Subject: Benchtop developer for mask plates

We supply small photomask shops and university clean rooms. They still develop plates by hand in trays, and the results vary. We want a benchtop spin coater and spray developer that spins one plate, sprays developer on it, rinses it and dries it. We expect to sell 150 a year.

The plates are 152 mm square and weigh up to 0.35 kg. The chamber must also have room for 200 mm wafers, on a holder we may order later. We need at least 5,000 rpm, reached within 1.5 s. If somebody lifts the lid during a run, the liquid must shut off and the plate must stand still within 1 s. The lid should lift with one hand, at no more than 35 N, and stay where it is left.

Each machine handles four liquids from the customer's own cans, each can pressed at its own setting up to 2 bar. Two liquids are sprayed and two run onto the middle of the plate as a rinse. They are 2.38% TMAH developer and water, at 20 to 25 °C. Leaks from the liquid valves must go to the waste. Users wash the chamber daily and should reach its bare floor within five minutes.

The site gives a 115 V, 15 A outlet, nitrogen at 4.8 bar in 6 mm hose, vacuum 85 kPa below atmosphere in 6.35 mm hose, a gravity drain for 19.05 mm tube, and extraction in 25.4 mm tube from the rear.

The bench space is 800 mm wide and 900 mm deep. Two people carry the machine in, so it must stay under 45 kg dry.

We are a sheet-metal and machining shop, and one fitter builds each machine. Factory cost should stay below $9,000, and all special tooling together below $10,000.

## Design

**1. What the plate asks of the drive**

I design for 6,000 rpm, to have margin over 5,000. Holder and plate together have 0.0041 kg m², and the motor's rotor adds 0.00016.

- Stopping in 1 s is the hard case. With 3.2 N m, 0.00426 × 628 / 3.2 = 0.84 s.
- Run-up is limited by the outlet, so the controller caps shaft power at 723 W. The spindle takes 0.30 s to about 2,160 rpm at full torque, then 0.66 s at constant power, so 5,000 rpm comes after 0.96 s.
- A plate lying 0.42 mm off centre pulls sideways with 0.35 × 628² × 0.00042 = 58 N.

This settles the chuck's material. In aluminium the total inertia would be about 0.0067 kg m² and the stop would take 1.3 s. Acetal leaves 0.16 s for switches and drive to respond.

**2. Motor beside the spindle, not under it**

A motor in line below would save the belt. But there are only 73.5 mm between the base and the top of the drive plate, and the motor is 112 mm long, so the cabinet would have to grow. It would also block the spindle's lower end. I need that end open, because vacuum at a wet plate draws in liquid. With a bore right through, the liquid falls into a seal block and runs on to a trap.

So an 80 mm flange servo stands 90 mm to the side, with a 15 mm toothed belt on two 40-tooth pulleys. A reduction would help the motor with the load's inertia, but the motor itself ends at 6,000 rpm, so the ratio stays 1:1.

**3. Holding the plate**

Steel pins enclose a 152.6 mm square and take the side load at three corners. Four 2.5 mm suction holes under the corners give only 4 × 4.9 mm² × 0.085 MPa = 1.7 N. The vacuum therefore seats the plate and proves that it is there; the pins do the holding. One hollow screw fixes the chuck and carries the vacuum.

**4. A true spindle in a welded cabinet**

The cabinet is folded and welded 1.21 mm stainless sheet, which is cheap at 150 a year but never exact. If it carried the bearings, weld distortion would tilt the spindle. Instead, four pillars on a 4.76 mm aluminium base carry the spindle unit, and the cabinet drops over it.

The bearing housing stands through a collar in the bowl's floor. An O-ring closes the gap, and the running seal sits in the housing itself, in line with the upper bearing. Two set screws brace the housing head, 44 mm across, against a 44.2 mm land. I estimate that the unit would rock at about 57 Hz without this brace and at 150 Hz or more with it. Running speed is 100 Hz, so this needs a tap test.

**5. Keeping liquid where it belongs**

The deck is sunk 9.5 mm, and the bowl's rim is flush with it, so spills run into the bowl. The bowl is 282 mm across inside; the plate's corners sweep 215 mm. The exhaust rises 20 mm above the floor under a baffle 7 mm higher. That gap gives π × 23 × 7 = 506 mm², more than the pipe's 415 mm², so it doesn't throttle the draught. A level switch ends the run at about 8 mm of liquid.

Rubber cuffs join the exhaust duct to the bowl's pipe and to the site's tube. A tube that slips off would let developer mist into the room, so each cuff has two hose clips. The rearmost is tightened once the site's tube is in.

**6. Four liquids, worked by gas**

Solenoid valves at the liquid would bring current to a wet place. I use gas-worked diaphragm valves on one polypropylene manifold behind the cabinet. Pilot gas on an 18 mm piston gives 254 mm² × 0.48 MPa = 122 N, against a spring of 33 N shut and about 45 N open. A drip pan underneath catches the valves' leaks.

Each liquid has a control box with regulator, gauge and pilot valve. Four boxes in a row, with 14.5 mm between them and 76 mm for plugs behind the console, need 476 mm. At the full 900 mm limit, the console's 330 mm, 65 mm kept free in front of it, two rails of 30 mm and 10 mm for end caps and a cable clip leave 435 mm. They are stacked two by two.

**7. A lid that stays put**

An aluminium ring, a white HDPE ring and an acrylic dome hang from a yoke on two friction hinge cartridges. The lid's weight gives 2.7 N m. The cartridges resist closing with 3.6 N m, so it stays, and opening with 2 N m. The hand needs 4.7 / 0.168 = 28 N at the tab. A steel ring would add about 1.6 N m and the lid would fall.

A roller switch at the hinge and a reed switch at the far edge work in series. Either one drops the relay that feeds the pilot valves and the drive's stop line.

**8. A light tray**

A 5 mm stainless plate of 700 × 780 mm would weigh 21.6 kg, half the allowance. A 1.52 mm sheet weighs 6.6 kg, and slotted aluminium rails along its edges stiffen it.

**Making**

- Cabinet, console, boxes: laser-cut and folded sheet; tray: laser-cut and left flat. None needs special tools.
- Bowl: spun over one mandrel. Dome: formed over one tool. Diaphragms, 600 a year: pressed in one small mould, as the fold can't be machined.
- Manifolds, drip pan and spray block: milled. Injection moulds would consume the tooling budget.
- Spindle: 420 steel, hardened and ground on its seats and seal tracks.
- Chuck, splash collar, lid rings: turned.
- Rails: sawn profile with tapped ends.
- Bought: motor, drive, braking resistor, bearings, belt, seals, hinge cartridges, regulators, gauges, solenoids, nozzles, switches, keypad, fittings.

**Assembly**

1. Screw rails, posts and feet to the tray.
2. Build the spindle unit with motor, belt and seal block, and set it on the base's pillars.
3. Fit drive, supply and controller to the base.
4. Weld the cabinet with bowl and pipes, fit hinge and switches, and lower it over the spindle; set the console beside it and screw both from below.
5. Set the collar's screws, then tighten the pillars' foot screws, so that the brace doesn't bend the unit.
6. Add splash collar, baffle, chuck and lid.
7. Hang drip pan, valves and trap on the rear wall.
8. Set machine and boxes on the tray, connect and test.

**Check against the brief**

- 152 mm plates: met, in a 152.6 mm nest.
- 200 mm wafers: the bowl has room; their chuck is not designed yet.
- 5,000 rpm in 1.5 s: 0.96 s calculated without air drag; to be tested.
- Liquid off and plate still within 1 s: 0.84 s of braking calculated from 6,000 rpm, without the switching delay; the valves' closing time is still to be worked out; both to be tested. In a power cut the drive only shorts the motor, and that stop is not timed.
- Lid force 35 N: 28 N calculated; to be tested. It should stay where left, with 3.6 against 2.7 N m; to be tested with the liquid hoses on, as they also pull on the lid.
- Four liquids up to 2 bar, two sprayed and two as rinse: met, with regulators up to 2 bar and 122 N at each piston against at most 101 N (springs 52, liquid 40, O-ring 9).
- Developer and water: materials chosen to suit, but for the hinge base and the lid switch's perch, both on the deck, and the valve caps. Developer attacks their aluminium, so they must be nickel-plated like the lid ring. All to be proved by soaking.
- Valve leaks to the waste: missed. The pan catches them, but its own hose needs its own entry at the drain, and the site has only one. Before release it must join the drain hose, guarded against backflow because the pan lies lower than the bowl. Still to be worked out are a branch in the hose's low run, close behind the vacuum trap, and a check valve for it. The valve must open under the 125 mm of liquid that can stand between pan and branch, and hold back the 210 mm that a blocked drain can build up, to the exhaust's mouth in the bowl.
- Bare bowl in five minutes: one chuck screw, two baffle screws and a collar pulled off by hand; to be tested.
- 115 V, 15 A: 12.7 A calculated at the steepest ramp, with an assumed power factor of 0.6; to be tested on the bought drive.
- Nitrogen, vacuum and extraction: met, with a 6 mm push-in fitting, a barb for 6.35 mm hose and a cuff for 25.4 mm tube.
- Drain: open. The hose has a 19 mm bore, and its free end needs a stub of 19.05 mm tube, which isn't in the model yet.
- 800 × 900 mm: met, at 700 × 790 mm over caps and rear cable clip, without the site's hoses.
- 45 kg: about 39.5 kg estimated, above the 34.5 kg I planned; to be weighed.
- One fitter: not shown. Step 8 lifts the machine onto its tray, so its weight without tray and boxes must be worked out, and a hoist planned if needed.
- $9,000 and $10,000: not costed; parts, hours and tools must be priced before release. Folded sheet, milled plastics and only three forming tools serve them.

Weak spot to be mended before release: the lid has no lock, only weight and friction, so in a power cut a hand could reach a plate that still spins. It needs a lock that opens only at standstill and stays shut without power. Still to be worked out are its place on a lid whose height can be set, the pull it must bear, the signal that proves standstill, and how the plate is freed after a power cut. The model has neither the lock nor the pan's new drain yet: it still shows the drip pan's own hose to the drain, without a backflow guard, and the lid without a lock.

Weak spots still open: the chuck clears the baffle's screws by only 2.4 mm, so the cabinet's height has to be checked at assembly. The reed's switching points and the bowl seal's lip load are assumed values, to be checked on the bought parts.

design.py (build123d, millimetres) builds the pieces and their assembly, and ends with product, the parts list, where each made piece names the folder of its shop programs. Its other words: bodies: what moves as one, the first standing still; joins: how the copies of a body hold; joints: a tree, each at 0 in the pose drawn; after: joints that move first; holds_by: the pair that keeps a setting, or hand, or load; stops: copies that meet at the end of a range; couples: gears, screws, belts and cables; followers: pushed along until they touch; springs: their two ends; order: each copy with the way it comes from, and how far; show: about six seconds of the product at work; bends: pressed aside as the other moves; yearly: how many are made in a year; spec: the ratings, loads, sizes and flows of such a product; drives: what moves each axis; tools: tool points with their payload; harnesses: wires and cables with their ends, holds and runs, cut to length. Part 1 of 7:

FILE: design.py
"""Benchtop spin coater and spray developer on its tray, with four gas control boxes. The origin lies on the spindle's axis."""
import math
from functools import partial

from build123d import *


# ---------------------------------------------------------------- stock and standards
SHEET = 1.21  # 18 gauge stainless
BEND_R = 1.3
BEND_OUT = BEND_R + SHEET
CORNER_GAP = 0.2
BRACKET_T, BRACKET_R = 2.28, 3
PLATE_T = 9.53
LEAD_IN = 0.7
CLEAR = {2.5: 2.9, 3: 3.4, 4: 4.5, 5: 5.5, 6: 6.6, 8: 8.4}
CLINCH = {4: (5.4, 7.9), 5: (6.4, 8.7)}  # shank, body
CAP_HEAD = {2: (3.8, 1.5), 3: (5.5, 2.5), 4: (7, 3), 5: (8.5, 4), 6: (10, 5)}  # ISO 4762: head, key
BUTTON_HEAD = {2.5: (4.7, 1.5), 3: (5.7, 2), 4: (7.6, 2.5), 5: (9.5, 3), 6: (10.5, 4)}  # ISO 7380: head, key
M3_SEAT_D = 6
SUNK_HEAD = 2.24  # ISO 10642: head over thread
NUT = {3: (5.5, 2.4), 4: (7, 3.2), 6: (10, 5.2), 8: (13, 4), 10: (16, 5), 12: (18, 6)}  # ISO 4032, from M8 ISO 4035: flats, height
TAPPING = (2.9, 6.5, 5.5, 2.4)  # thread, length, head, its height
NYLOC_H = {4: 5, 6: 7}
STANDOFF_H, STANDOFF_STUD, STANDOFF_THREAD, STANDOFF_FLATS = 10, 4, 2.5, 5
CLINCH_STANDOFF = (3, 4.2, 16)  # thread, shank, height
INSERT, INSERT_HOLE_L = (3, 4, 6), 9  # heat-set: thread, across, long
RIB_GRIP, RIB_DEPTH, RIB_W, RIB_GAP = 0.1, 0.2, 1.2, 1.1  # barbs on what is pressed into a reamed hole in plastic
WASHER, PILLAR_WASHER, WIDE_WASHER, LOCK_WASHER = (5.3, 10, 1), (6.4, 12, 1.6), (4.3, 12, 1), (4.3, 8, 1)  # ISO 7089 M5 and M6, ISO 7093 M4, DIN 6798 M4
PILOT_WASHER = (5.3, 15, 1.2)  # ISO 7093 M5
PIPE_D, PIPE_PITCH, PIPE_DEPTH, PIPE_TAP = 9.73, 0.907, 7, 8.5  # ports G1/8; the taper studs R1/8 that seal in them with PTFE tape are drawn parallel
THREADS = {2: (0.4, 1.6), 2.5: (0.45, 2.05), 3: (0.5, 2.5), 4: (0.7, 3.3), 5: (0.8, 4.2), 6: (1, 5), 8: (1, 7), PIPE_D: (PIPE_PITCH, 8.8), 64: (1.5, 62.5)}  # pitch, core
PUSH_IN = {4: (5, 4, 10, 16.7, 2.5), 6: (PIPE_D, 6, 13, 19, 4.5), 6.35: (PIPE_D, PIPE_DEPTH, 13, 21, 4.5)}  # by hose: thread, its length, flats, height, bore
ELBOW_Z = 12
CONNECTOR = {6.35: (14.3, 23, 14), 3.18: (11.1, 18, 11)}  # by tube: flats, height, depth of the tube

# ---------------------------------------------------------------- tray and rear frame
TRAY_LEFT, TRAY_RIGHT, TRAY_REAR = -180, 520, 520
TRAY_FRONT = -260
TRAY_T = 1.52
TRAY_FOOT = (20, 10, 4, 3)  # across, high, screw, seat
TRAY_Z = TRAY_FOOT[1]
TRAY_TOP = TRAY_Z + TRAY_T
TRAY_MID = (TRAY_LEFT + TRAY_RIGHT) / 2
PROFILE, SLOT_W, SLOT_LIP, SLOT_DEEP, SLOT_ROOM, PROFILE_BORE = 30, 6.2, 3, 9.2, 16, 5  # 30 x 30, slot 6
RAIL_XS = (TRAY_LEFT + PROFILE / 2, TRAY_RIGHT - PROFILE / 2)
RAIL_YS = (TRAY_FRONT + PROFILE / 2, TRAY_REAR - PROFILE / 2)
SIDE_RAIL_L = TRAY_REAR - TRAY_FRONT - PROFILE
CROSS_RAIL_L = TRAY_RIGHT - TRAY_LEFT - 2 * PROFILE
FRAME_POST_H, TOP_RAIL_Z, CAP_T = 250, 227, 4
END_TAP, POST_TAP, FRAME_SEAT, FRAME_SEAT_D = 18, 8, 9.5, 11
TRAY_SCREWS_SIDE = [(x, y) for x in RAIL_XS for y in (-180, 130, 440)]
TRAY_SCREWS_CROSS = [(TRAY_MID + x, y) for y in RAIL_YS for x in (-240, -80, 80, 240)]
TRAY_FEET = [(TRAY_MID + x, 478) for x in (-290, 290)] + [(x, y) for y in (-85, 150) for x in (-120, 145, 410)]
TRAY_EARTH_AT = (TRAY_MID, 470)
LEAD_CLIP, LEAD_CLIP_X = (3.5, 10, 1.2, 10), 360  # bore, width, thickness, from the lead to the screw; behind the rear rail

# ---------------------------------------------------------------- base, cabinet and console
FOOT = (38, 32, 6, 7)  # across, high, screw, seat
BASE_T, BASE_INSET = 4.76, 4
BASE_Z = TRAY_TOP + FOOT[1]
BOTTOM = BASE_Z + BASE_T
LENGTH, DEPTH = 610, 330
CABINET_W, CABINET_H, RIM, DECK_DROP = 336, 273, 11, 9.5
DECK_X, DECK_Y, DECK_CORNER = CABINET_W / 2 - RIM + SHEET, DEPTH / 2 - RIM + SHEET, 3
DECK = BOTTOM + CABINET_H - DECK_DROP
FLANGE, FLANGE_HOLE = 20, 12
CONSOLE_W, CONSOLE_H, KNEE_H, SLOPE, VISOR_Y = 273, 222, 67, 45, -110
CONSOLE_X = LENGTH - CABINET_W / 2 - CONSOLE_W / 2
INNER_WALLS = LENGTH - CABINET_W - CONSOLE_W + 2 * SHEET
FEET = [(x, y) for x in (-131, 405) for y in (-120, 120)]
HALF_NUTS = [(-90, FLANGE_HOLE - DEPTH / 2), (90, FLANGE_HOLE - DEPTH / 2), (CABINET_W / 2 - FLANGE_HOLE, 0)]
CABINET_NUTS = HALF_NUTS + [(-x, -y) for x, y in HALF_NUTS]
SKIN_NUTS = [(x, FLANGE_HOLE - DEPTH / 2) for x in (-55, 55)]
SIDE_NUT_YS = (-80, 80)
CONSOLE_NUTS = SKIN_NUTS + [(side * (CONSOLE_W / 2 - FLANGE_HOLE), y) for side in (-1, 1) for y in SIDE_NUT_YS]
COVER_SCREWS = CABINET_NUTS + [(CONSOLE_X + x, y) for x, y in CONSOLE_NUTS]
CABLE_WAY, CABLE_WAY_D = (70, 60), 35  # y, z through both inner walls
SERVICE_AT, SERVICE_W, SERVICE_H, SERVICE_LAP = (90, 70), 110, 100, 15  # x, z in the rear wall
SERVICE_SCREWS = [(x * (SERVICE_W + SERVICE_LAP) / 2, z * SERVICE_H * 0.4) for x in (-1, 1) for z in (-1, 1)]
DRIVE_WAY = [(-110, 22), (110, 22), (110, 182), (-110, 182)]  # y, z in the cabinet's left wall: belt, vacuum seal and hoses are reached here
BOARD_WAY = [(-135, 22), (30, 22), (30, 165), (-37, 165), (-135, 67)]  # y, z in the console's right wall: boards, cell and supply are reached here
DRIVE_COVER_SCREWS, BOARD_COVER_SCREWS = [(y, z) for y in (-118, 118) for z in (35, 169)] + [(0, 14), (0, 190)], [(-143, 40), (38, 35), (38, 152), (-52, 161), (-52, 14)]
COVER_T, SIDE_COVER_LAP, DRIVE_VENT_AT, BOARD_VENT_AT = 0.91, 14, (0, 102), (-30, 76)
PANEL_H = CONSOLE_H - BEND_OUT
PANEL_SIDE_ZS, PANEL_TOP_XS = (40, 170), (-55, 55)
PANEL_SCREWS = [(x, CONSOLE_H - FLANGE_HOLE) for x in PANEL_TOP_XS] + [(side * (CONSOLE_W / 2 - FLANGE_HOLE), z) for side in (-1, 1) for z in PANEL_SIDE_ZS]

# ---------------------------------------------------------------- terminal, from the middle of the bezel
TERMINAL_UP = 58.5  # along the slope from the knee
BEZEL_W, BEZEL_H, BEZEL_T, BEZEL_BEVEL = 181, 95, 5, 2.5
WINDOW_W, WINDOW_H = 147, 66.5
KEYPAD_W, KEYPAD_H, KEYPAD_T = 155, 74, 2
KEY, KEY_PITCH, KEY_T, KEY_TOP_ROW = 13.2, 15.2, 0.5, 6
DIGITS_X, COMMANDS_X = -62, 15.3
KEYS = ([(DIGITS_X + i * KEY_PITCH, KEY_TOP_ROW - j * KEY_PITCH) for j in range(3) for i in range(5) if j < 2 or i == 4]
        + [(COMMANDS_X + i * KEY_PITCH, KEY_TOP_ROW - j * KEY_PITCH) for j in range(3) for i in range(3)])
DISPLAY_W, DISPLAY_H, DISPLAY_Y = 117, 11, 24.5
TAIL_SLOT, TAIL_LOOP = (68, -10), [(85, -6), (97, -11), (88, -16)]  # the keypad's tail goes round the board's edge to a socket on its back
BEZEL_STUDS = [(x, y) for x in (-84, 84) for y in (-38, 38)]
PANEL_BOARD, BOARD_T, DISPLAY_GLASS = (178, 86), 1.6, (135, 20, 9)
LEGEND_X, LEGEND_W, LEGEND_H, LEGEND_T = -114, 37, 51, 1
ROCKER_L, ROCKER_W, ROCKER_RIM, ROCKER_CUT_L, ROCKER_CUT_W, ROCKER_DEPTH, ROCKER_TILT = 28, 17.5, 2.2, 24, 14.5, 17, 8

# ---------------------------------------------------------------- electrics
TAB_L, INLET_PINS, ROCKER_TABS, FILTER_TABS = 8, [(-7, 3), (7, 3), (0, 7)], [(x, y) for x in (-4, 6) for y in (-4.5, 4.5)], (11, 20)
CONTROL_BOARD, CONTROL_AT = (180, 90), (295, -98)
CONTROL_HOLES = [(x, y) for x in (-85, 0, 85) for y in (-40, 40)]
CONTROLLER_PLUGS = {"J1": ("+24V_IN", "GND"), "J3": ("READY", "ENABLE", "GND", "BUS_B", "BUS_A", "+24V_SAFE"), "J4": ("+24V", "LID", "+24V", "VACUUM", "+24V", "VALVE"),
                    "J5": [net for k in (1, 2, 3, 4) for net in ("+24V_SAFE", f"PILOT{k}")],
                    "J7": ("+24V", "SUMP", "GND", None, "+24V", "TRAP", "GND")}  # supply, servo drive, cabinet, pilot valves, level switches
RIBBON_NETS = ("+5V", "+5V", "GND", "GND", "KEY_DOWN", "KEY0", "KEY1", "KEY2", "KEY3", "KEY4", "BUSY", "GND", "TEXT", "GND")
TAIL_NETS = ("ROW1", "ROW2", "ROW3", "ROW4", "ROW5", "COLUMN4", "COLUMN3", "COLUMN2", "COLUMN1", "GND")
SUPPLY, SUPPLY_AT = (99, 82, 30), (360, -10)
SUPPLY_HOLES, SUPPLY_STEP, SUPPLY_PITCH = [(x, y) for x in (-37, 37) for y in (-31, 31)], 17, 9.5
AMP_W, AMP_H, AMP_CASE_H, AMP_D, AMP_SINK, AMP_BACK_T = 70, 168, 143, 180, 54, 3
AMP_HOLES = [(x, y) for x in (-29, 29) for y in (-78, 78)]
AMP_AT, AMP_Z = (418, 73), 108
AMP_BRACKET, AMP_CHEEK, AMP_FOOT_W = (62, 82, 198), (20, 22), 23  # foot, width, height; a cheek's width at the top and height at the toe
AMP_BRACKET_HOLES = [(x, y) for x in (15, 54) for y in (-27, 27)]  # from the wall, along it
RESISTOR, RESISTOR_AT, RESISTOR_HOLES, RESISTOR_FOOT = (88, 40, 20), (50, -100), 102, (115, 1.5)  # the base plate cools it, far from the servo drive's vents
BRACKET_HOLES = [(22, -18), (22, 18)]  # from the bend, along it
FILTER, FILTER_AT, FILTER_HOLES, FILTER_BUSH = (52, 40, 28), (285, 132), 64, (6, 11, 3)
EARTH_AT, EARTH_RING_T = (203, 118), 0.8  # the ring terminal lies between two nuts
BONDS_AT, STUD_L = [(203, 148), (55, 125), (224, 100)], 10  # in the base plate, for the leads to the covers and the terminal rail
CONSOLE_STUD, PANEL_STUD, CABINET_STUD = (125, 85), (-30, 85), (0, 55)  # along its wall, z
TIE_MOUNT = (19, 5)
FLOOR_TIES = [(207, 55, 0), (207, -30, 0), (272, 97, 90), (132, -88, 135), (115, 75, 90), (40, 75, 90), (-35, 75, 90)]  # x, y, turn
LEFT_WALL_TIES, RIGHT_WALL_TIES = [(15, 60), (-10, 135), (75, 160)], [(56, 95), (125, 130)]  # y, z in the console
CABINET_WALL_TIES = [(120, 85, 90), (120, 180, 90), (20, 195, 0), (-100, 195, 0), (-10, 35, 0), (95, 180, 90)]  # y, z, turn
WALL_PAIR_DROP = 47.5
FRONT_WALL_TIES, REAR_WALL_TIES = [(-30, 185), (75, 185)], [(-60, 60)]  # x, z
DIN_RAIL, DIN_RAIL_L, DIN_RAIL_AT, DIN_RAIL_HOLES = (35, 27, 7.5, 1), 70, (250, 9.5), 50  # EN 60715: across, hat, high, thick
BLOCK, BLOCK_ENTRIES, END_PLATE_T, END_STOP = (5.2, 60.5, 36.5), (21, -8, -21), 2.2, (9.5, 50, 32)  # rail terminals: wide, long, top
INLET_AT, INLET_CUT, INLET_HOLES, INLET_T, INLET_DEPTH = (-80, 55), (27.5, 32), 40, 3, 24  # x, z on the rear panel, IEC 60320 C14
INLET_BLADE, CORD_D, CORD_Y, PLUG_NOSE, PLUG_GRIP, CORD_PLUG_L = (2, 4), 9, 5, (23.5, 15.5, 16.5), (26, 19, 28), 48  # IEC 60320 C13
SOCKETS = [(x, z) for z in (160, 120) for x in (-92, -56)]  # M12
SOCKET_THREAD, SOCKET_TAIL, SOCKET_FLANGE, SOCKET_NUT = 16, 15, (20, 4), (19, 3)
FAN_AT, FAN_S, FAN_T, FAN_HOLES, FAN_BORE, FAN_HUB = (60, 150), 60, 25, 50, 57, 31
VENT_AT = (60, 45)

# ---------------------------------------------------------------- bowl and pipes
BOWL_R, BOWL_WALL_H, BOWL_CORNER = 141, 44, 10  # its rim is flush, so that the deck drains into it
BOWL_DEPTH, BOWL_FLAT_R = 66, 66
COLLAR_D, COLLAR_H, COLLAR_SKIRT, COLLAR_SKIRT_D, COLLAR_FLANGE_D = 50.8, 14, 17, 54, 60  # from the underside of the bowl's floor
COLLAR_LAND, COLLAR_MOUTHS = (44.2, 2), (48, 46.4)  # across, wide; the bore opens to either side of it: below, above
COLLAR_RING, COLLAR_RING_Z, COLLAR_GROOVE = (44, 2.5), -5.5, (48, 3.15)
COLLAR_SCREW_Z, COLLAR_SCREW_ANGLES = -11, (135, 225)
BOWL_INSIDE = [(BOWL_R, BOWL_DEPTH), (BOWL_R, BOWL_DEPTH - BOWL_WALL_H, BOWL_CORNER), (BOWL_FLAT_R, 0, BOWL_CORNER), (COLLAR_FLANGE_D / 2, 0)]
EXHAUST_D, DRAIN_D, TUBE_WALL = 25.4, 19.05, 1.2  # tube 25.4, tube 19.05
EXHAUST_BEND_R, DRAIN_BEND_R = 2 * EXHAUST_D, 2 * DRAIN_D
EXHAUST_AT, DRAIN_AT, EXHAUST_RISE = (-48, 0), (0, 48), 20  # a stand-pipe: the bowl holds 0.6 L below its mouth
SUMP_AT, SUMP_STEM, SUMP_FLANGE, PRISM_D = (16, -45), (10, 12), (17, 2.5), 7  # a level switch, which trips 8 over the floor
STUB_Z, STUB_Y = BOTTOM + 105, DEPTH / 2 + 32
DUCT_END, CUFF_D, CUFF_L, CLIP_W = (60, 443, 59), 36, 50, 9  # the site's tube comes in over the rear rail
DUCT_LEG = 65
DUCT_CLIP, DUCT_CLIP_Y = (EXHAUST_D, 12, 1.5, 22), 410  # bore, width, thickness, from the duct to the screw
DUCT_POST_AT, DUCT_POST_H = (DUCT_END[0] - DUCT_CLIP[3], DUCT_CLIP_Y), DUCT_END[2] - EXHAUST_D / 2 - DUCT_CLIP[2] - TRAY_TOP
DRAIN_HOSE, DRAIN_HOSE_LAP = (25, 3.1, 60), 25  # across, wall, bend radius
DRAIN_HOSE_YS, DRAIN_HOSE_SWERVE, DRAIN_HOSE_FALL = (252, 272), 30, 3
BAFFLE_W, BAFFLE_OUT, BAFFLE_IN, BAFFLE_NOTCH, BAFFLE_TURN, BAFFLE_DROP = 190, 91, 4, 34, 198, 39
BAFFLE_POSTS = [(26, -48), (26, 48)]
BAFFLE_POST_D, BAFFLE_SPIGOT = 10, 6

# ---------------------------------------------------------------- spindle unit, heights from the top of the drive plate
PILLAR_D, PILLAR_H, PILLAR_HOLE = 16, 64, 8  # wide holes in the base let the unit centre itself in the bowl's collar
PILLARS = [(x, y) for x in (-38, 138) for y in (-50, 50)]
DRIVE_Z = BOTTOM + PILLAR_H + PLATE_T
DRIVE_PLATE, DRIVE_PLATE_BORE = (194, 120), 28
BEARING_BORE, BEARING_D, BEARING_W, BEARING_GAP = 15, 32, 9, (20.4, 21)  # 6002
SPIGOT_D, SPIGOT_H = 40, 3
HOUSING_D, HOUSING_WAIST, HOUSING_H, HOUSING_BORE, HOUSING_FLANGE_D, HOUSING_FLANGE_T, HOUSING_BOLT_R = 44, 38, 138, 25, 74, 8, 30.5
UPPER_BEARING_Z, WAVE_H, WAVE_BORE, HOUSING_HEAD_Z = 118, 1.6, 26.4, 104
LOCK_NUT_D, LOCK_NUT_H = 25, 8
SPLASH_RING, NOSE_RING = (22, 1.5), (9.5, 1.5)  # O-rings: bore, cord
SHOULDER_Z = UPPER_BEARING_Z + BEARING_W
SHOULDER_D, SPLASH_Z, NOSE_Z, NOSE_D, SPINDLE_TOP = 19, 140, 145.5, 12, 158
DRIVE_PIN_D, DRIVE_PIN_Z, DRIVE_PIN_L, DRIVE_PIN_TIP, NOSE_RING_Z = 3, 148.5, 10, 12, 155
NOSE_FOOT_D, NOSE_FOOT_Z, NOSE_FILLET, NOSE_TAP = 14, 151.3, 0.6, 7
PULLEY_SEAT_D, PULLEY_TOP, JOURNAL_D, JOURNAL_TOP, SPINDLE_END, FLAT_DEPTH, FLAT_W = 12, -11.5, 10, -30.5, -43, 0.8, 6.35
PULLEY_PLAY, NOSE_PLAY, TRACK_D, TRACK_Z = 0.02, 0.03, 28, 129.5  # the bowl's seal runs on the track
BEARING_SEAT_D, SPACER_BORE, SPINDLE_WAIST = BEARING_BORE + 0.005, 15.08, (14.6, 14, 110)  # k5; between the seats: across, from, to
JOURNAL_RELIEF, THREAD_RELIEF, SEAT_RELIEF = (9.5, JOURNAL_TOP - 2, JOURNAL_TOP), (13.4, -SPIGOT_H - 1, 1 - SPIGOT_H), (14.5, SHOULDER_Z - 2, SHOULDER_Z)
NOSE_GROOVE = (9.6, NOSE_RING_Z - 1, NOSE_RING_Z + 1)
SPLASH_D, SPLASH_H, SPLASH_SKIRT, SPLASH_BORE, SPLASH_RING_Z = 60, 5, 9, 24.5, 142.5
SPLASH_GROOVE = (22.1, SPLASH_RING_Z - 1, SPLASH_RING_Z + 1)
SEAL_D, BOWL_SEAL_D, SEAL_W, SEAL_ROOM_D, SEAL_ROOM_H = 22, 38, 7, 16, 14
BOWL_SEAL_GRIP = 0.08  # its steel case comes oversize, for a press fit
SEAL_SPACER_D, SEAL_SPACER_H, SEAL_PILOT_D, SEAL_PILOT_L, SEAL_PILOT_GRIP, SEAL_PILOT_PLAY = 11, 23, 8, 6.5, 0.03, 0.03
SEAL_BLOCK, SEAL_EAR_Y, SEAL_EAR_T, SEAL_PORT_Z = (40, 30, 20), 31, 6, -12.2  # the belt has 4.6 between spacer and pulley; the port drains the room's floor
GUARD_Z = -PLATE_T - SEAL_SPACER_H - SHEET
BELT_PITCH, BELT_W, BELT_TEETH, PULLEY_TEETH = 3, 15, 100, 40  # HTD 3M, 1:1: chuck and mask, 0.0041 kg m2, are 26 times the rotor
MOTOR_X, PITCH_R = (BELT_TEETH - PULLEY_TEETH) * BELT_PITCH / 2, PULLEY_TEETH * BELT_PITCH / (2 * math.pi)
PULLEY_HUB_D, PULLEY_HUB_L, PULLEY_FLANGE_T, PULLEY_FACE = 35, 7.5, 1.2, 16.3
PULLEY_L = 2 * PULLEY_FLANGE_T + PULLEY_FACE
BELT_BACK, BELT_LAND, BELT_TOOTH = 0.8, 0.38, [(0.35, 1.15), (0.65, 0.94), (0.88, 0.55), (1, 0)]  # from the pitch line; half a tooth
BELT_Z = PULLEY_TOP - PULLEY_L / 2
MOTOR_SQ, MOTOR_L, MOTOR_BOLT_R, MOTOR_HOLE, MOTOR_SPIGOT, MOTOR_FLANGE_T, MOTOR_SHAFT_D, MOTOR_SHAFT_L = 80, 112, 45, 6, 70, 8, 19, 35
MOTOR_KEY, MOTOR_KEY_R, ENCODER, MOTOR_PLUG_ZS = 6, 12, (76, 76, 17), (-63, -83)
MOTOR_PLATE, MOTOR_PLATE_T, MOTOR_SEAT_D, PULLEY_WAY = (80, 116), 6.35, MOTOR_SPIGOT + 0.04, 46
TENSION_TRAVEL, TENSION_SHIFT = 9, 2.5  # the motor slides in by 7, which lets the belt over the flanges
TENSION_SCREWS = [(x, y) for x in (-24, 24) for y in (-49, 49)]
GUARD_XS, GUARD_Y, GUARD_GAP = (-25, 115), 40.5, 0.5

# ---------------------------------------------------------------- chuck
SUBSTRATE, NEST_PLAY, TOP_RPM = 152, 0.6, 6000  # mask nest 152
CHUCK_D, CHUCK_T, CHUCK_TOP, CHUCK_TURN = 198, 12.7, 169.5, 18
CHUCK_HUB_D, CHUCK_HUB_Z, TIP_GAP = 40, NOSE_Z, 0.3  # the hub stands on the spindle's ground shoulder
PIN_SEAT, PIN_PROUD, PIN_SPREAD, PIN_MOUTH = 3, 14, 10, 3.8
PIN_TIP_R = 1.2  # the round tip leads the plate in
PIN_BURIED, PIN_RIBS = 10, 2
PIN_D, DRIVE_PIN_SEAT, DRIVE_SLOT = PIN_SEAT + RIB_GRIP, DRIVE_PIN_D - 0.02, (2 * DRIVE_PIN_TIP + 4, 3.175, DRIVE_PIN_Z + 2 - CHUCK_HUB_Z)
PIN_R = (SUBSTRATE + NEST_PLAY + PIN_D) / 2 / math.cos(math.radians(45 - PIN_SPREAD))  # three pairs of pins each take a corner of the plate
PIN_ANGLES = [side * angle for angle in (PIN_SPREAD, 90 - PIN_SPREAD, 90 + PIN_SPREAD, 137) for side in (1, -1)]
SPARE_ANGLES = (180 - PIN_SPREAD, 180 + PIN_SPREAD)
BALANCE_R, BALANCE_ANGLES, BALANCE_D, BALANCE_DEPTH = 85, (-25, 25), 8.5, 6.5  # pockets underneath offset the 80 g mm of the uneven pins
SUCTION_R, SUCTION_D, CHANNEL_D, CHANNEL_DROP, PLUG_L = 93, 2.5, 3, 6, 4
CHUCK_BORE, CHUCK_SCREW_L, CHUCK_SCREW_HEAD, CHUCK_SCREW_BORE = 6, 17, 9.5, 2
CHUCK_SCREW_SLOT = (1.19, 1.4)
BELT_START = math.radians(90 - CHUCK_TURN) * PITCH_R % BELT_PITCH

# ---------------------------------------------------------------- vacuum line
VACUUM_AT, VACUUM_BODY = (-110, 127, 70), (24, 30, 24)  # the valve's middle over the base
VACUUM_BRACKET, VACUUM_HOLES = (32, 50, 84), [(-9, -8), (9, 8)]
VACUUM_BRACKET_AT = (VACUUM_AT[0] - VACUUM_BODY[0] / 2 - BRACKET_T, VACUUM_AT[1] - 9)
VACUUM_COIL, VACUUM_SWITCH_L, BARB_HOLE, BARB_HEX_L, BARB_L = (22, 28), 36, 17, 28, 20
TRAP_HEAD, TRAP_AT, TRAP_PORT_X, TRAP_PORT_Z, TRAP_SCREWS = (56, 40, 40), (-96, 37), 9, -13, [(-23, -6), (23, -6)]  # x, z of its top on the rear wall, so that the hose falls to it
TRAP_CAP, TRAP_Y, TRAP_BLEND = (76, 28), 40, 10  # the head's round part: across, high; its axis from the wall
TRAP_THREAD, TRAP_TAP, TRAP_SEAT_D, TRAP_SEAT_H = 64, 17, 68, 5  # M64 x 1.5
TRAP_D, TRAP_BORE, TRAP_L, TRAP_NECK, TRAP_FLOOR = 72, 56, 18, 14, 4  # holds 60 mL up to the level switch, and 20 more below the outlet
TRAP_PROBE_AT, TRAP_PROBE_L, TRAP_PROBE_H = (8, TRAP_Y + 16), 19, 16
TRAP_RING, TRAP_GROOVE, TRAP_RELIEF = (65, 1.5), (65.6, TRAP_SEAT_H / 2 - 1, TRAP_SEAT_H / 2 + 1), (61.8, TRAP_SEAT_H, TRAP_SEAT_H + 3)
DIP_TUBE, DIP_TUBE_SEAT, DIP_TUBE_BURIED = (5, 3, 14), 4.5, 4.5  # across, bore, long
LEAD_WAY, LEAD_WAY_D, LEAD_SLEEVE_D = (-88, 150), 12.4, 4.6  # x, z in the rear wall: M12 gland for the leads of the trap's switches

# ---------------------------------------------------------------- dispense valves, z from the face of their manifold
# The actuators hang under the manifold, so that air leaves each chamber upward, through its riser.
MANIFOLD, MANIFOLD_AT = (150, 40, 48), (66, 203)  # x, z of its face on the rear wall
MANIFOLD_SCREWS = [(-36, -36), (36, -36)]
VALVE_XS, VALVE_Y, VALVE_INLET_Z = [54 - 36 * k for k in range(4)], MANIFOLD[1] / 2, -24
GALLERY_D, GALLERY_Y, GALLERY_Z, GALLERY_L, RISER_D = 4, VALVE_Y + 6, -15, 60, 3.2
PAN, PAN_AT, PAN_WALL, PAN_BACK, PAN_SCREWS = (212, 76, 12), (60, 132), 3, (5, 24), [(-45, 18), (45, 18)]  # x, z of its underside on the rear wall
PAN_RIB, PAN_DRAIN = (22, 6), (-28, 64)  # a rib under the outer edge takes the drain's thread: wide, high
DIAPHRAGM_D, DIAPHRAGM_T, DIAPHRAGM_GAP, DIAPHRAGM_Z = 21, 0.8, 0.7, -2.8  # rim and middle are squeezed to the gap
BEAD_W, BEAD_H, BEAD_GAP, BEAD_GROOVE_DS = 1, 2, 1.6, (8.6, 17.6)  # a bead at each edge lies captive in a groove
FOLD_D, FOLD_R, FOLD_Z = 13, 0.6, 1  # the fold is 4.8 long and spans 3.6 at full stroke, so it rolls without stretching
CLAMP_Z = DIAPHRAGM_Z + DIAPHRAGM_GAP
CHAMBER_D, CHAMBER_Z, ORIFICE_D, ORIFICE_Z = 16, -9.5, 4, -21
VALVE_D, VALVE_H, VALVE_CAP_T, VALVE_FLOOR_Z, VALVE_BOLT_R, VALVE_BOLT_Z, VALVE_NOTCH_W = 35, 26, 12, 4, 14.5, 7, 6.35
WEEP_D, WEEP_Z, WEEP_WAY_D, WEEP_R = 1, 11.5, 2.7, 13.8  # at 2 bar the hole passes 0.6 L/min, which leave the wider way at 2 m/s
PISTON_D, PISTON_Z, PISTON_H, PISTON_PLAY, STEM_D, STEM_TAP = 18, 15, 8, 0.1, 10, 13
PISTON_RING, PISTON_GROOVE = (15, 1.5), (15.4, PISTON_H / 2 - 1, PISTON_H / 2 + 1)
CAP_RING, CAP_GROOVE = (PISTON_D, 1.5), (21.8, 1.2)
VALVE_STROKE, SUCK_BACK = 2, 0.8  # the piston's idle travel draws 0.1 mL back from the nozzle
PILOT_PORT_Y, PILOT_SEAT_D, PILOT_WAY_Y = 16.5, 13, 6
BUTTON_H, BUTTON_NECK_D, BUTTON_STUD, BUTTON_FLATS = 3.5, 5.5, 10, 9
BUTTON_RELIEF = (3, BEAD_GAP, BEAD_GAP + 1.5)
PUSH_PIN, PUSH_PIN_SEAT = (2.5, 16), (2.48, 3)  # the poppet keeps the pin in its seat
PUSH_PIN_Z = DIAPHRAGM_Z - BUTTON_H + PUSH_PIN_SEAT[1] - PUSH_PIN[1]
POPPET_D, POPPET_FLATS, POPPET_NECK, POPPET_L, POPPET_TAIL_D, POPPET_LIFT = 8.6, 6.2, (6, 5), 9.5, 5, 1.5  # lengths from the seat
PIPE_PLUG, PIPE_PLUG_RING, PIPE_PLUG_SEAT = (8.5, 19, 6, 17), (9.5, 2), (15, 1.55)  # G1/8: shank, head, its height, flats; O-ring; its recess
PIPE_PLUG_Z, PIPE_PLUG_TAP, PIPE_PLUG_RUN_OUT = PIPE_PLUG[0] - MANIFOLD[2], 10, 1.4
PISTON_SPRING = {"wire": 1.4, "outer": 14, "active_coils": 3, "free_length": 17, "fitted_length": PISTON_Z - VALVE_FLOOR_Z}  # 33 N, against 9 N of the O-ring's drag
POPPET_SPRING = {"wire": 0.6, "outer": 7, "active_coils": 4, "free_length": 14, "fitted_length": ORIFICE_Z - POPPET_L - PIPE_PLUG_Z}  # 5 N

# ---------------------------------------------------------------- lid: heights from the deck, x toward the hinge
HINGE_TURN, HINGE_R, HINGE_Z, LID_OPEN = 45, 168, 25.5, 95
HINGE_W, HINGE_NOSE_R, HINGE_HEEL, HINGE_PIN_D, HINGE_PLAY = 49, 10, 21, 6, 0.03
CARTRIDGE_D, CARTRIDGE_L, CARTRIDGE_FLANGE, HINGE_FLAT = 12, 20, (14, 1), 2.4  # two brake the lid's 2.7 N m with 3.6; it lifts with 28 N at the tab
TUNNEL_W, TUNNEL_H, TUNNEL_BACK, TUNNEL_R = 30, 16, 7, 4
HINGE_SCREWS = [(x, y) for x in (-3, 14) for y in (-19.7, 19.7)]
DOUBLER_T, DOUBLER_L, DOUBLER_GAP = 3.04, 84, 2
MICRO_CASE, MICRO_TOP, MICRO_PITCH, MICRO_HOLE, MICRO_LEADS = (19.8, 14.7, 6.4), 7.3, 9.5, 2.35, 5.3  # the lid switch, from the middle of its two holes
LEVER_PIVOT, LEVER, LEVER_ROLLER, LEVER_RISE = (-8.6, 7.6), (16, 0.3, 3.6), (4.8, 3), 3.4
LEVER_FREE, LEVER_PRESSED, LEVER_END = 12.5, 3.5, 2  # slopes; it switches at 5
PERCH_X, PERCH_D, PERCH_H, PERCH_STUD, PERCH_BORE, PERCH_ROOM = 2.5, 20, 6.8, (8, 11), 5, 1
PERCH_SEAL, PERCH_GAP, PERCH_FLAT, TRIM_Y, TRIM_Z = (8.2, 18, 2), 1.6, 8, 3.5, 4
MAGNET, MAGNET_SEAT, MAGNET_TURN = (6, 3), (6.1, 5), 191.25  # potted in epoxy in the ring's far edge, between two notches
REED, REED_R, REED_GAP, REED_TAB, REED_TAB_DROP = (8, 32), 153, 1, (165, 24), 20  # under the deck; set to close with the ring 4.5 up, it opens by 7
CHEEK_R, CHEEK_T, CHEEK_SCREW_X = 12, 12.4, 5.5
YOKE_IN, YOKE_OUT, YOKE_Z, PAD_W, TAB_W, TAB_R = 133.5, 152, 37, 76, 15, 195
YOKE_TOP = YOKE_Z + PLATE_T
CHEEK_Y = (PAD_W - CHEEK_T) / 2
POST_R, POST_D, POST_FOOT_H, POST_FOOT_SEAT = 165, 12.7, 6.5, 3.5
YOKE_SCREWS = [(HINGE_R + x, y) for y in (-CHEEK_Y, CHEEK_Y) for x in (-CHEEK_SCREW_X, CHEEK_SCREW_X)] + [(0, -POST_R)]
RING_IN, RING_OUT, RING_Z, RING_SEAT_R, RING_SEAT_H, RING_SCREW_R = 127, 151, 3, 130.6, 3, 134.2
DRIP_R, DRIP_W, DRIP_H = 147, 2.5, 1.5
NOTCHES, NOTCH_L, NOTCH_W, NOTCH_H = 16, 7, 4, 2
RING_TOP = RING_Z + PLATE_T
ADJUSTER_R, ADJUSTER_ANGLES, ADJUSTER_D, ADJUSTER_L, ADJUSTER_FOOT = 143, (-90, 0, 90), 6, 58, (10, 3)
LUG, LUG_SCREW_Y, LUG_SEAT, LUG_PLAY, LUG_DISH = (15, 27, 8), 9.3, 3.2, 0.1, (10.5, 0.8)
KNURL_D, KNOB_H, LOCK_H, LOCK_NECK = 19, 7, 13.5, (13.5, 7.5)
KNOB_SEAT_D, KNOB_SEAT_L, KNOB_SCREW_Z = 4.5, 4.5, 2.4
WHITE_IN, WHITE_OUT, WHITE_H, WHITE_CONE_H = 104, 128, 32, 8
WHITE_Z = RING_TOP - RING_SEAT_H
DOME_T, DOME_FLANGE_R, DOME_SCREW_R, DOME_SCREW_TURN, DOME_TAP = 2.5, 116, 120.5, 40, 13
DOME_Z = WHITE_Z + WHITE_H - DOME_T
DOME_H = 104
DOME_WALL = [(108, DOME_T, 2), (105.8, 49, 5), (101, 54, 3), (98.5, 87, 24), (40, DOME_H, 140)]  # radius, height, corner radius
DOME_KNOB_D, DOME_KNOB_FOOT, DOME_KNOB_FLUTES, FLUTE_D, FLUTE_R, FLUTE_Z = 33, (37, 2), 20, 6.35, 18.8, 3
DOME_KNOB_H, CEMENT_T = 28, 0.1
PORT_Z, PORT_D, PORT_L, PORT_BORE, PORT_HOLE, PORT_HEAD, PORT_SEAL = 17, 10, 14, 6.5, 10.5, (16, 7), (10.2, 18, 2)
PORT_PAD = (40, 24)
PORT_PAD_T, PORT_PAD_GAP = 3, 0.2  # the cement takes up the scatter of the formed wall
PORT_LEAN = math.atan2(DOME_WALL[0][0] - DOME_WALL[1][0], DOME_WALL[1][1] - DOME_T)  # the port stands square to the dome's wall
PORT_R = DOME_WALL[0][0] - (PORT_Z - DOME_T) * math.tan(PORT_LEAN)
PORT_SEAT = DOME_T + PORT_HEAD[0] ** 2 / (8 * (PORT_R - DOME_T))  # the head's rim meets the hollow wall
SPRAY_TURN, RINSE_TURN, FEED_Z, FEED_GAP = 90, 69, 25.5, 0.6
LEVEL_RANGE = [-RING_Z, YOKE_Z - FEED_Z - (PUSH_IN[6.35][2] - 1) / 2]
LOCK_TURN = 360 * (RING_TOP + LUG_PLAY + ADJUSTER_L - KNOB_SEAT_L - YOKE_TOP - LOCK_H)  # from the yoke up to the knob
SPRAY_TUBE_D, RINSE_TUBE_D, SPRAY_BEND_R, SPRAY_RISE, SPRAY_KNEE_R = 6.35, 3.18, 14.3, 86, 54
RINSE_KNEE_R, RINSE_BEND_R, RINSE_TIP = 27, 9.5, (19, 13.5)
SPRAY_WALL, RINSE_WALL = 0.9, 0.7
SPRAY_BLOCK, SPRAY_AT, SPRAY_TILT, NOZZLE_Y = (16, 38, 25.4), (27, -15, 15.5), 38, 10.5

# ---------------------------------------------------------------- gas control boxes: x = 0 at the front, z = 0 under the floor
BOX_W, BOX_H, BOX_L, BOX_BROW, BOX_FOOT = 89, 93, 136, 2, (12, 6)
BOX_IN_W, BOX_IN_H = BOX_W - 2 * COVER_T, BOX_H - COVER_T - CORNER_GAP
BOX_TAB = 15
BOX_SCREWS = [(x, z) for x in (-9, 9 - BOX_L) for z in (19, 73)]
BOX_FEET = [(x, y) for x in (-14, 14 - BOX_L) for y in (-33, 33)]
BOX_AT = [(434, y, TRAY_TOP + BOX_FOOT[1] + level * (BOX_H + BOX_FOOT[1])) for level in (0, 1) for y in (286, 389.5)]
GAUGE, GAUGE_Z, GAUGE_PROUD, GAUGE_BODY_D, GAUGE_BODY_L, GAUGE_NUT = 43, 65, 9, 39, 20, (45, 5)
DIAL, DIAL_Z, DIAL_T, DIAL_ZERO, DIAL_SWEEP, DIAL_STEPS = 39, 4.5, 0.5, 225, 270, 30
GAUGE_NOTCH = (1.6, 4, 2)  # at each side, where the window is prised off
REGULATOR_Z, REGULATOR_THREAD, REGULATOR_BODY, REGULATOR_NECK, REGULATOR_NUT, REGULATOR_PORT_Y = 21.5, 12, (24, 34), 8, (14, 2.5), 6.5
REGULATOR_KNOB, REGULATOR_TIP, REGULATOR_STEM, REGULATOR_PITCH, REGULATOR_TURNS = (10, 8), 21, 5, 0.8, 6.25
GAS_BLOCK, GAS_Z, GAS_TAP, GAS_WAY_D, GAS_RISER_D = (20, 64, 24), 14, 5.5, 3, 2
GAS_YS = (-22, 0, 16)  # regulated, supply, pilot
GAS_X = BEND_OUT - BOX_L + GAS_BLOCK[0] / 2
GAS_SCREW_YS, PILOT_SCREW_YS, PILOT_BASE = (-11, 24), (-7, 23), (15, 38, 10)
GLAND_AT = (-24, 79)  # y, z
GAS_BAR, GAS_BAR_AT, GAS_BAR_Z, GAS_BAR_PITCH = (20, 76, 28), (130, 272), 19, 14  # the manifold on the tray that feeds all four
GAS_BAR_YS, GAS_BAR_SCREWS = [GAS_BAR_PITCH * (k - 2) for k in range(len(BOX_AT))], [(0, -25), (0, 25)]
GAS_BAR_BORE_L = GAS_BAR[1] / 2 - GAS_BAR_YS[0] + GAS_WAY_D
BOX_CABLE_D, COIL_R, COIL_PITCH, COIL_TURNS, COIL_START, COIL_STEP = 6, 31, 6.4, 3, 240, 30
COILS = [(208, 393, 5), (97, 393, 7)]  # spare cable on the tray: x, y, steps from its start to its tie
STRAP_W, STRAP_T, STRAP_HEAD = 3.6, 1.2, (6.4, 6.2, 4.6)  # cable tie 3.6 x 140
COIL_Z = TRAY_TOP + STRAP_T + BOX_CABLE_D / 2

# ---------------------------------------------------------------- screws: standard, thread, length
# The screws of the spindle unit, hinge and yoke, all set screws but the trim screws, and the valve buttons have medium thread locker
CAP, BUTTON, SUNK, GRUB, HEX = "ISO4762", "ISO7380", "ISO10642", "ISO4026", "ISO4017"

SCREWS = {
    "Tray screw": (BUTTON, 5, 10), "Tray foot screw": (CAP, 4, 10), "Tray earth stud": (CAP, 4, 10), "Frame screw": (BUTTON, 6, 35), "Frame post screw": (BUTTON, 6, 8),
    "Foot screw": (CAP, 6, 20), "Cover screw": (SUNK, 4, 10), "Service screw": (BUTTON, 4, 6), "Panel screw": (BUTTON, 4, 6),
    "Board screw": (BUTTON, 3, 6), "Supply screw": (BUTTON, 3, 8), "Bracket screw": (BUTTON, 4, 8), "Filter screw": (BUTTON, 4, 6),
    "Servo drive screw": (CAP, 4, 8), "Earth stud": (BUTTON, 4, 16), "Inlet screw": (SUNK, 3, 8), "Fan screw": (BUTTON, 4, 35), "Lead clip screw": (BUTTON, 5, 10),
    "Terminal rail screw": (BUTTON, 4, 6), "Side cover screw": (BUTTON, 4, 6), "Panel board screw": (BUTTON, STANDOFF_THREAD, 6), "Lid switch screw": (CAP, 2, 10),
    "Pillar foot screw": (CAP, 6, 16), "Pillar head screw": (CAP, 6, 20), "Housing screw": (CAP, 5, 16), "Motor screw": (CAP, 5, 14),
    "Tension screw": (CAP, 5, 16), "Seal block screw": (BUTTON, 5, 10), "Spindle pulley screw": (GRUB, 5, 10), "Motor pulley screw": (GRUB, 4, 5), "Collar screw": (GRUB, 5, 6),
    "Baffle screw": (BUTTON, 4, 8), "Vacuum valve screw": (BUTTON, 4, 8), "Trap screw": (CAP, 5, 45), "Resistor screw": (BUTTON, 4, 6), "Duct post screw": (BUTTON, 5, 10),
    "Manifold screw": (CAP, 5, 45), "Valve screw": (CAP, 3, 40), "Suck-back screw": (HEX, 4, 20), "Weep plug": (GRUB, 3, 3), "Drip pan screw": (BUTTON, 4, 10), "Trim screw": (GRUB, 3, 10),
    "Hinge screw": (CAP, 5, 12), "Hinge set screw": (GRUB, 4, 8), "Yoke screw": (SUNK, 4, 16), "Post foot screw": (CAP, 3, 8),
    "Knob screw": (GRUB, 3, 6), "Lug screw": (CAP, 3, 10), "Ring screw": (BUTTON, 5, 6), "Dome screw": (BUTTON, 4, 12), "Gallery plug": (GRUB, 5, 5),
    "Gas block screw": (BUTTON, 4, 8), "Pilot valve screw": (CAP, 3, 16), "Gas manifold screw": (BUTTON, 4, 8),
}

UP = (Align.CENTER, Align.CENTER, Align.MIN)
DOWN = (Align.CENTER, Align.CENTER, Align.MAX)
CUT = Mode.SUBTRACT
FLIP = Rot(180, 0, 0)
TO_X, TO_MINUS_X, TO_Y, TO_MINUS_Y = Rot(0, 90, 0), Rot(0, -90, 0), Rot(-90, 0, 0), Rot(90, 0, 0)  # where z points afterwards


# ================================================================ sketch helpers
def polar(radius, angle, z=0):
    """A place on a circle, with x pointing outward."""
    return Rot(0, 0, angle) * Pos(radius, 0, z)


def outline(*corners):
    """A face through corners (x, y), or (x, y, radius) where they are rounded."""
    with BuildSketch() as face:
        Polygon(*[corner[:2] for corner in corners], align=None)
        for x, y, radius in (corner for corner in corners if len(corner) == 3):
            fillet(face.vertices().sort_by_distance((x, y, 0))[0], radius)
    return face.sketch


def both_faces(points, thick=SHEET, radius=BEND_R):
    """The corners of both faces of a sheet that lies to the left of points. A point's third value is its own radius."""
    ways = [(Vector(*b[:2]) - Vector(*a[:2])).normalized() for a, b in zip(points, points[1:])]
    near, far = [], []
    for point, before, after in zip(points, ways[:1] + ways, ways + ways[-1:]):
        shift = (before + after) * (thick / (1 + before.dot(after)))
        turn = before.cross(after).Z
        near.append(tuple(point[:2]))
        far.append((point[0] - shift.Y, point[1] + shift.X))
        if abs(turn) > 1e-6:
            own = point[2] if len(point) == 3 else radius + thick * (turn > 0)
            near[-1] += (own,)
            far[-1] += (own - math.copysign(thick, turn),)
    return near, far


def folded(points, thick=SHEET, radius=BEND_R):
    """The section of a sheet that lies to the left of points."""
    near, far = both_faces(points, thick, radius)
    return outline(*near, *far[::-1])


def turned(*corners):
    """Half a section about z, through corners (diameter, z) or (diameter, z, radius)."""
    return Plane.XZ * outline(*[(d / 2, *rest) for d, *rest in corners])


def hexagon(flats, z=0):
    with BuildSketch(Plane.XY.offset(z)) as face:
        RegularPolygon(flats / 2, 6, major_radius=False)
    return face.sketch


def core_depth(d, depth):
    """A core hole runs on under the tap's tip."""
    return depth + round(1.6 * THREADS[d][0], 1)


def tapped_hole(d, depth, drilled=None):
    """A blind thread at each of the current locations."""
    CounterBoreHole(THREADS[d][1] / 2, d / 2, depth, drilled or core_depth(d, depth))


def groove(d, start, end):
    """Turns the piece down to d between two heights."""
    revolve(turned((d, start), (2 * d, start), (2 * d, end), (d, end)), Axis.Z, mode=CUT)


def rib_grooves(seat, count=1):
    return [(seat + RIB_GRIP - 2 * RIB_DEPTH, RIB_W + k * (RIB_W + RIB_GAP), (k + 1) * (RIB_W + RIB_GAP)) for k in range(count)]


def barbed_end(seat, length, count=1):
    """Its tip lies on z = 0. The plastic round it creeps in behind the barbs."""
    crest = seat + RIB_GRIP
    revolve(turned((0, 0), (crest - 2 * RIB_DEPTH, 0), (crest, LEAD_IN), (crest, length), (0, length)), Axis.Z)
    for each in rib_grooves(seat, count):
        groove(*each)


def bent_tube(points, d, wall, radius):
    with BuildPart() as tube:
        with BuildLine() as path:
            FilletPolyline(*points, radius=radius)
        with BuildSketch(Plane(points[0], z_dir=Vector(points[1]) - Vector(points[0]))):
            Circle(d / 2)
            Circle(d / 2 - wall, mode=CUT)
        sweep(path=path.wire())
    return tube.part


# ================================================================ tray and rear frame
def profile_section():
    face, lip, floor = PROFILE / 2, PROFILE / 2 - SLOT_LIP, PROFILE / 2 - SLOT_DEEP
    half = [(face, SLOT_W / 2), (lip, SLOT_W / 2), (lip, SLOT_ROOM / 2), (SLOT_ROOM / 2 + 2, SLOT_ROOM / 2), (floor, floor - 2)]
    with BuildSketch() as section:
        RectangleRounded(PROFILE, PROFILE, 2)
        Circle(PROFILE_BORE / 2, mode=CUT)
        with PolarLocations(0, 4):
            Polygon(*half, *[(x, -y) for x, y in half[::-1]], align=None, mode=CUT)
    return section.sketch


def make_tray():
    with BuildPart() as tray:
        with BuildSketch():
            with Locations((TRAY_MID, (TRAY_FRONT + TRAY_REAR) / 2)):
                RectangleRounded(TRAY_RIGHT - TRAY_LEFT, TRAY_REAR - TRAY_FRONT, 2)
            for places, screw in ((TRAY_SCREWS_SIDE + TRAY_SCREWS_CROSS + [DUCT_POST_AT], 5), (TRAY_FEET + [TRAY_EARTH_AT] + shifted(GAS_BAR_AT, GAS_BAR_SCREWS), 4),
                                  ([(x, RAIL_YS[1]) for x in RAIL_XS], 6)):
                with Locations(*places):
                    Circle(CLEAR[screw] / 2, mode=CUT)
        extrude(amount=TRAY_T)
    return tray.part


def make_side_rail():
    with BuildPart() as rail:
        extrude(profile_section(), SIDE_RAIL_L)
        with Locations((0, 0, SIDE_RAIL_L)):
            Cylinder(3, END_TAP, align=DOWN, mode=CUT)  # M6
        with Locations(Pos(PROFILE / 2, 0, PROFILE / 2) * TO_X):
            CounterBoreHole(CLEAR[6] / 2, FRAME_SEAT_D / 2, FRAME_SEAT)
    return rail.part


def make_cross_rail():
    with BuildPart() as rail:
        extrude(profile_section(), CROSS_RAIL_L / 2, both=True)
        with Locations(Pos(0, 0, CROSS_RAIL_L / 2), FLIP * Pos(0, 0, CROSS_RAIL_L / 2)):
            Cylinder(3, END_TAP, align=DOWN, mode=CUT)  # M6
    return rail.part


def make_frame_post():
    with BuildPart() as post:
        extrude(profile_section(), FRAME_POST_H)
        Cylinder(3, POST_TAP, align=UP, mode=CUT)  # M6
        with Locations(*[polar(PROFILE / 2, turn, z) * TO_X for turn, z in ((0, TOP_RAIL_Z), (90, PROFILE / 2), (-90, PROFILE / 2))]):
            CounterBoreHole(CLEAR[6] / 2, FRAME_SEAT_D / 2, FRAME_SEAT)  # for the top rail and either side rail
    return post.part


# ================================================================ base and cabinet
def shifted(at, points):
    return [(at[0] + x, at[1] + y) for x, y in points]


AMP_FOOT_HOLES = shifted(AMP_AT, [(-x, y) for x, y in AMP_BRACKET_HOLES])
VACUUM_FOOT_HOLES = shifted(VACUUM_BRACKET_AT, BRACKET_HOLES)
FILTER_FOOT_HOLES = shifted(FILTER_AT, [(-FILTER_HOLES / 2, 0), (FILTER_HOLES / 2, 0)])
RAIL_FOOT_HOLES = shifted(DIN_RAIL_AT, [(0, -DIN_RAIL_HOLES / 2), (0, DIN_RAIL_HOLES / 2)])
RESISTOR_FOOT_HOLES = shifted(RESISTOR_AT, [(-RESISTOR_HOLES / 2, 0), (RESISTOR_HOLES / 2, 0)])
BOARD_FOOT_HOLES = shifted(CONTROL_AT, CONTROL_HOLES)
BASE_THREADS = AMP_FOOT_HOLES + VACUUM_FOOT_HOLES + FILTER_FOOT_HOLES + RAIL_FOOT_HOLES + RESISTOR_FOOT_HOLES  # M4


def make_base_plate():
    holes = ((FEET, CLEAR[6]), (PILLARS, PILLAR_HOLE), ([EARTH_AT] + BONDS_AT, CLEAR[4]), (shifted(SUPPLY_AT, SUPPLY_HOLES), CLEAR[3]), (BASE_THREADS, 4),
             (BOARD_FOOT_HOLES, CLINCH_STANDOFF[1]))
    with BuildPart() as plate:
        with BuildSketch():
            with Locations(((LENGTH - CABINET_W) / 2, 0)):
                RectangleRounded(LENGTH - 2 * BASE_INSET, DEPTH - 2 * BASE_INSET, 4)
            for places, d in holes:
                with Locations(*places):
                    Circle(d / 2, mode=CUT)
        extrude(amount=BASE_T)
        with Locations(*[Pos(*at) * FLIP for at in COVER_SCREWS]):
            CounterSinkHole(CLEAR[4] / 2, 2 * SUNK_HEAD, counter_sink_angle=90)
    return plate.part


def side_way(corners):
    return outline(*[(*corner, 6) for corner in corners])


def side_cover(corners, screws, vent_at):
    with BuildPart() as cover:
        with BuildSketch():
            add(side_way(corners))
            offset(amount=SIDE_COVER_LAP)
            with Locations(*screws):
                Circle(CLEAR[4] / 2, mode=CUT)
            with Locations(vent_at):
                with GridLocations(10, 44, 9, 2):
                    SlotOverall(36, 4, rotation=90, mode=CUT)
        extrude(amount=COVER_T)
    return cover.part


def make_drive_cover():
    return side_cover(DRIVE_WAY, DRIVE_COVER_SCREWS, DRIVE_VENT_AT)


def make_board_cover():
    return side_cover(BOARD_WAY, BOARD_COVER_SCREWS, BOARD_VENT_AT)


def cabinet_wall(length, out):
    """A wall along x at y = -out, with its rim and its bottom flange mitred at both ends."""
    end = length / 2 - BEND_OUT - CORNER_GAP
    half = [(end, -out), (end, BEND_OUT - out), (end - FLANGE, BEND_OUT + FLANGE - out)]
    with BuildPart() as wall:
        extrude(Plane.YZ * folded([(RIM - out, CABINET_H), (-out, CABINET_H), (-out, 0), (FLANGE - out, 0)]), end, both=True)
        extrude(outline(*half, *[(-x, y) for x, y in half[::-1]]), CABINET_H, mode=Mode.INTERSECT)
    return wall.part


def cabinet_half():
    """The front wall and the wall to its right; the other half is the same, turned round."""
    x, y = CABINET_W / 2, DEPTH / 2
    with BuildPart() as half:
        extrude(Plane.XY.offset(BEND_OUT) * folded([(-x, -y), (x, -y), (x, y - SHEET)]), CABINET_H - 2 * BEND_OUT)
        add(cabinet_wall(CABINET_W, y))
        add(cabinet_wall(DEPTH, x), rotation=(0, 0, 90))
        with Locations(*HALF_NUTS):
            Cylinder(CLINCH[4][0] / 2, SHEET, align=UP, mode=CUT)
    return half.part


def make_cabinet_front():
    with BuildPart() as front:
        add(cabinet_half())
        with Locations(Pos(CABINET_W / 2, *CABLE_WAY) * TO_X):
            Cylinder(CABLE_WAY_D / 2, SHEET, align=DOWN, mode=CUT)
    return front.part
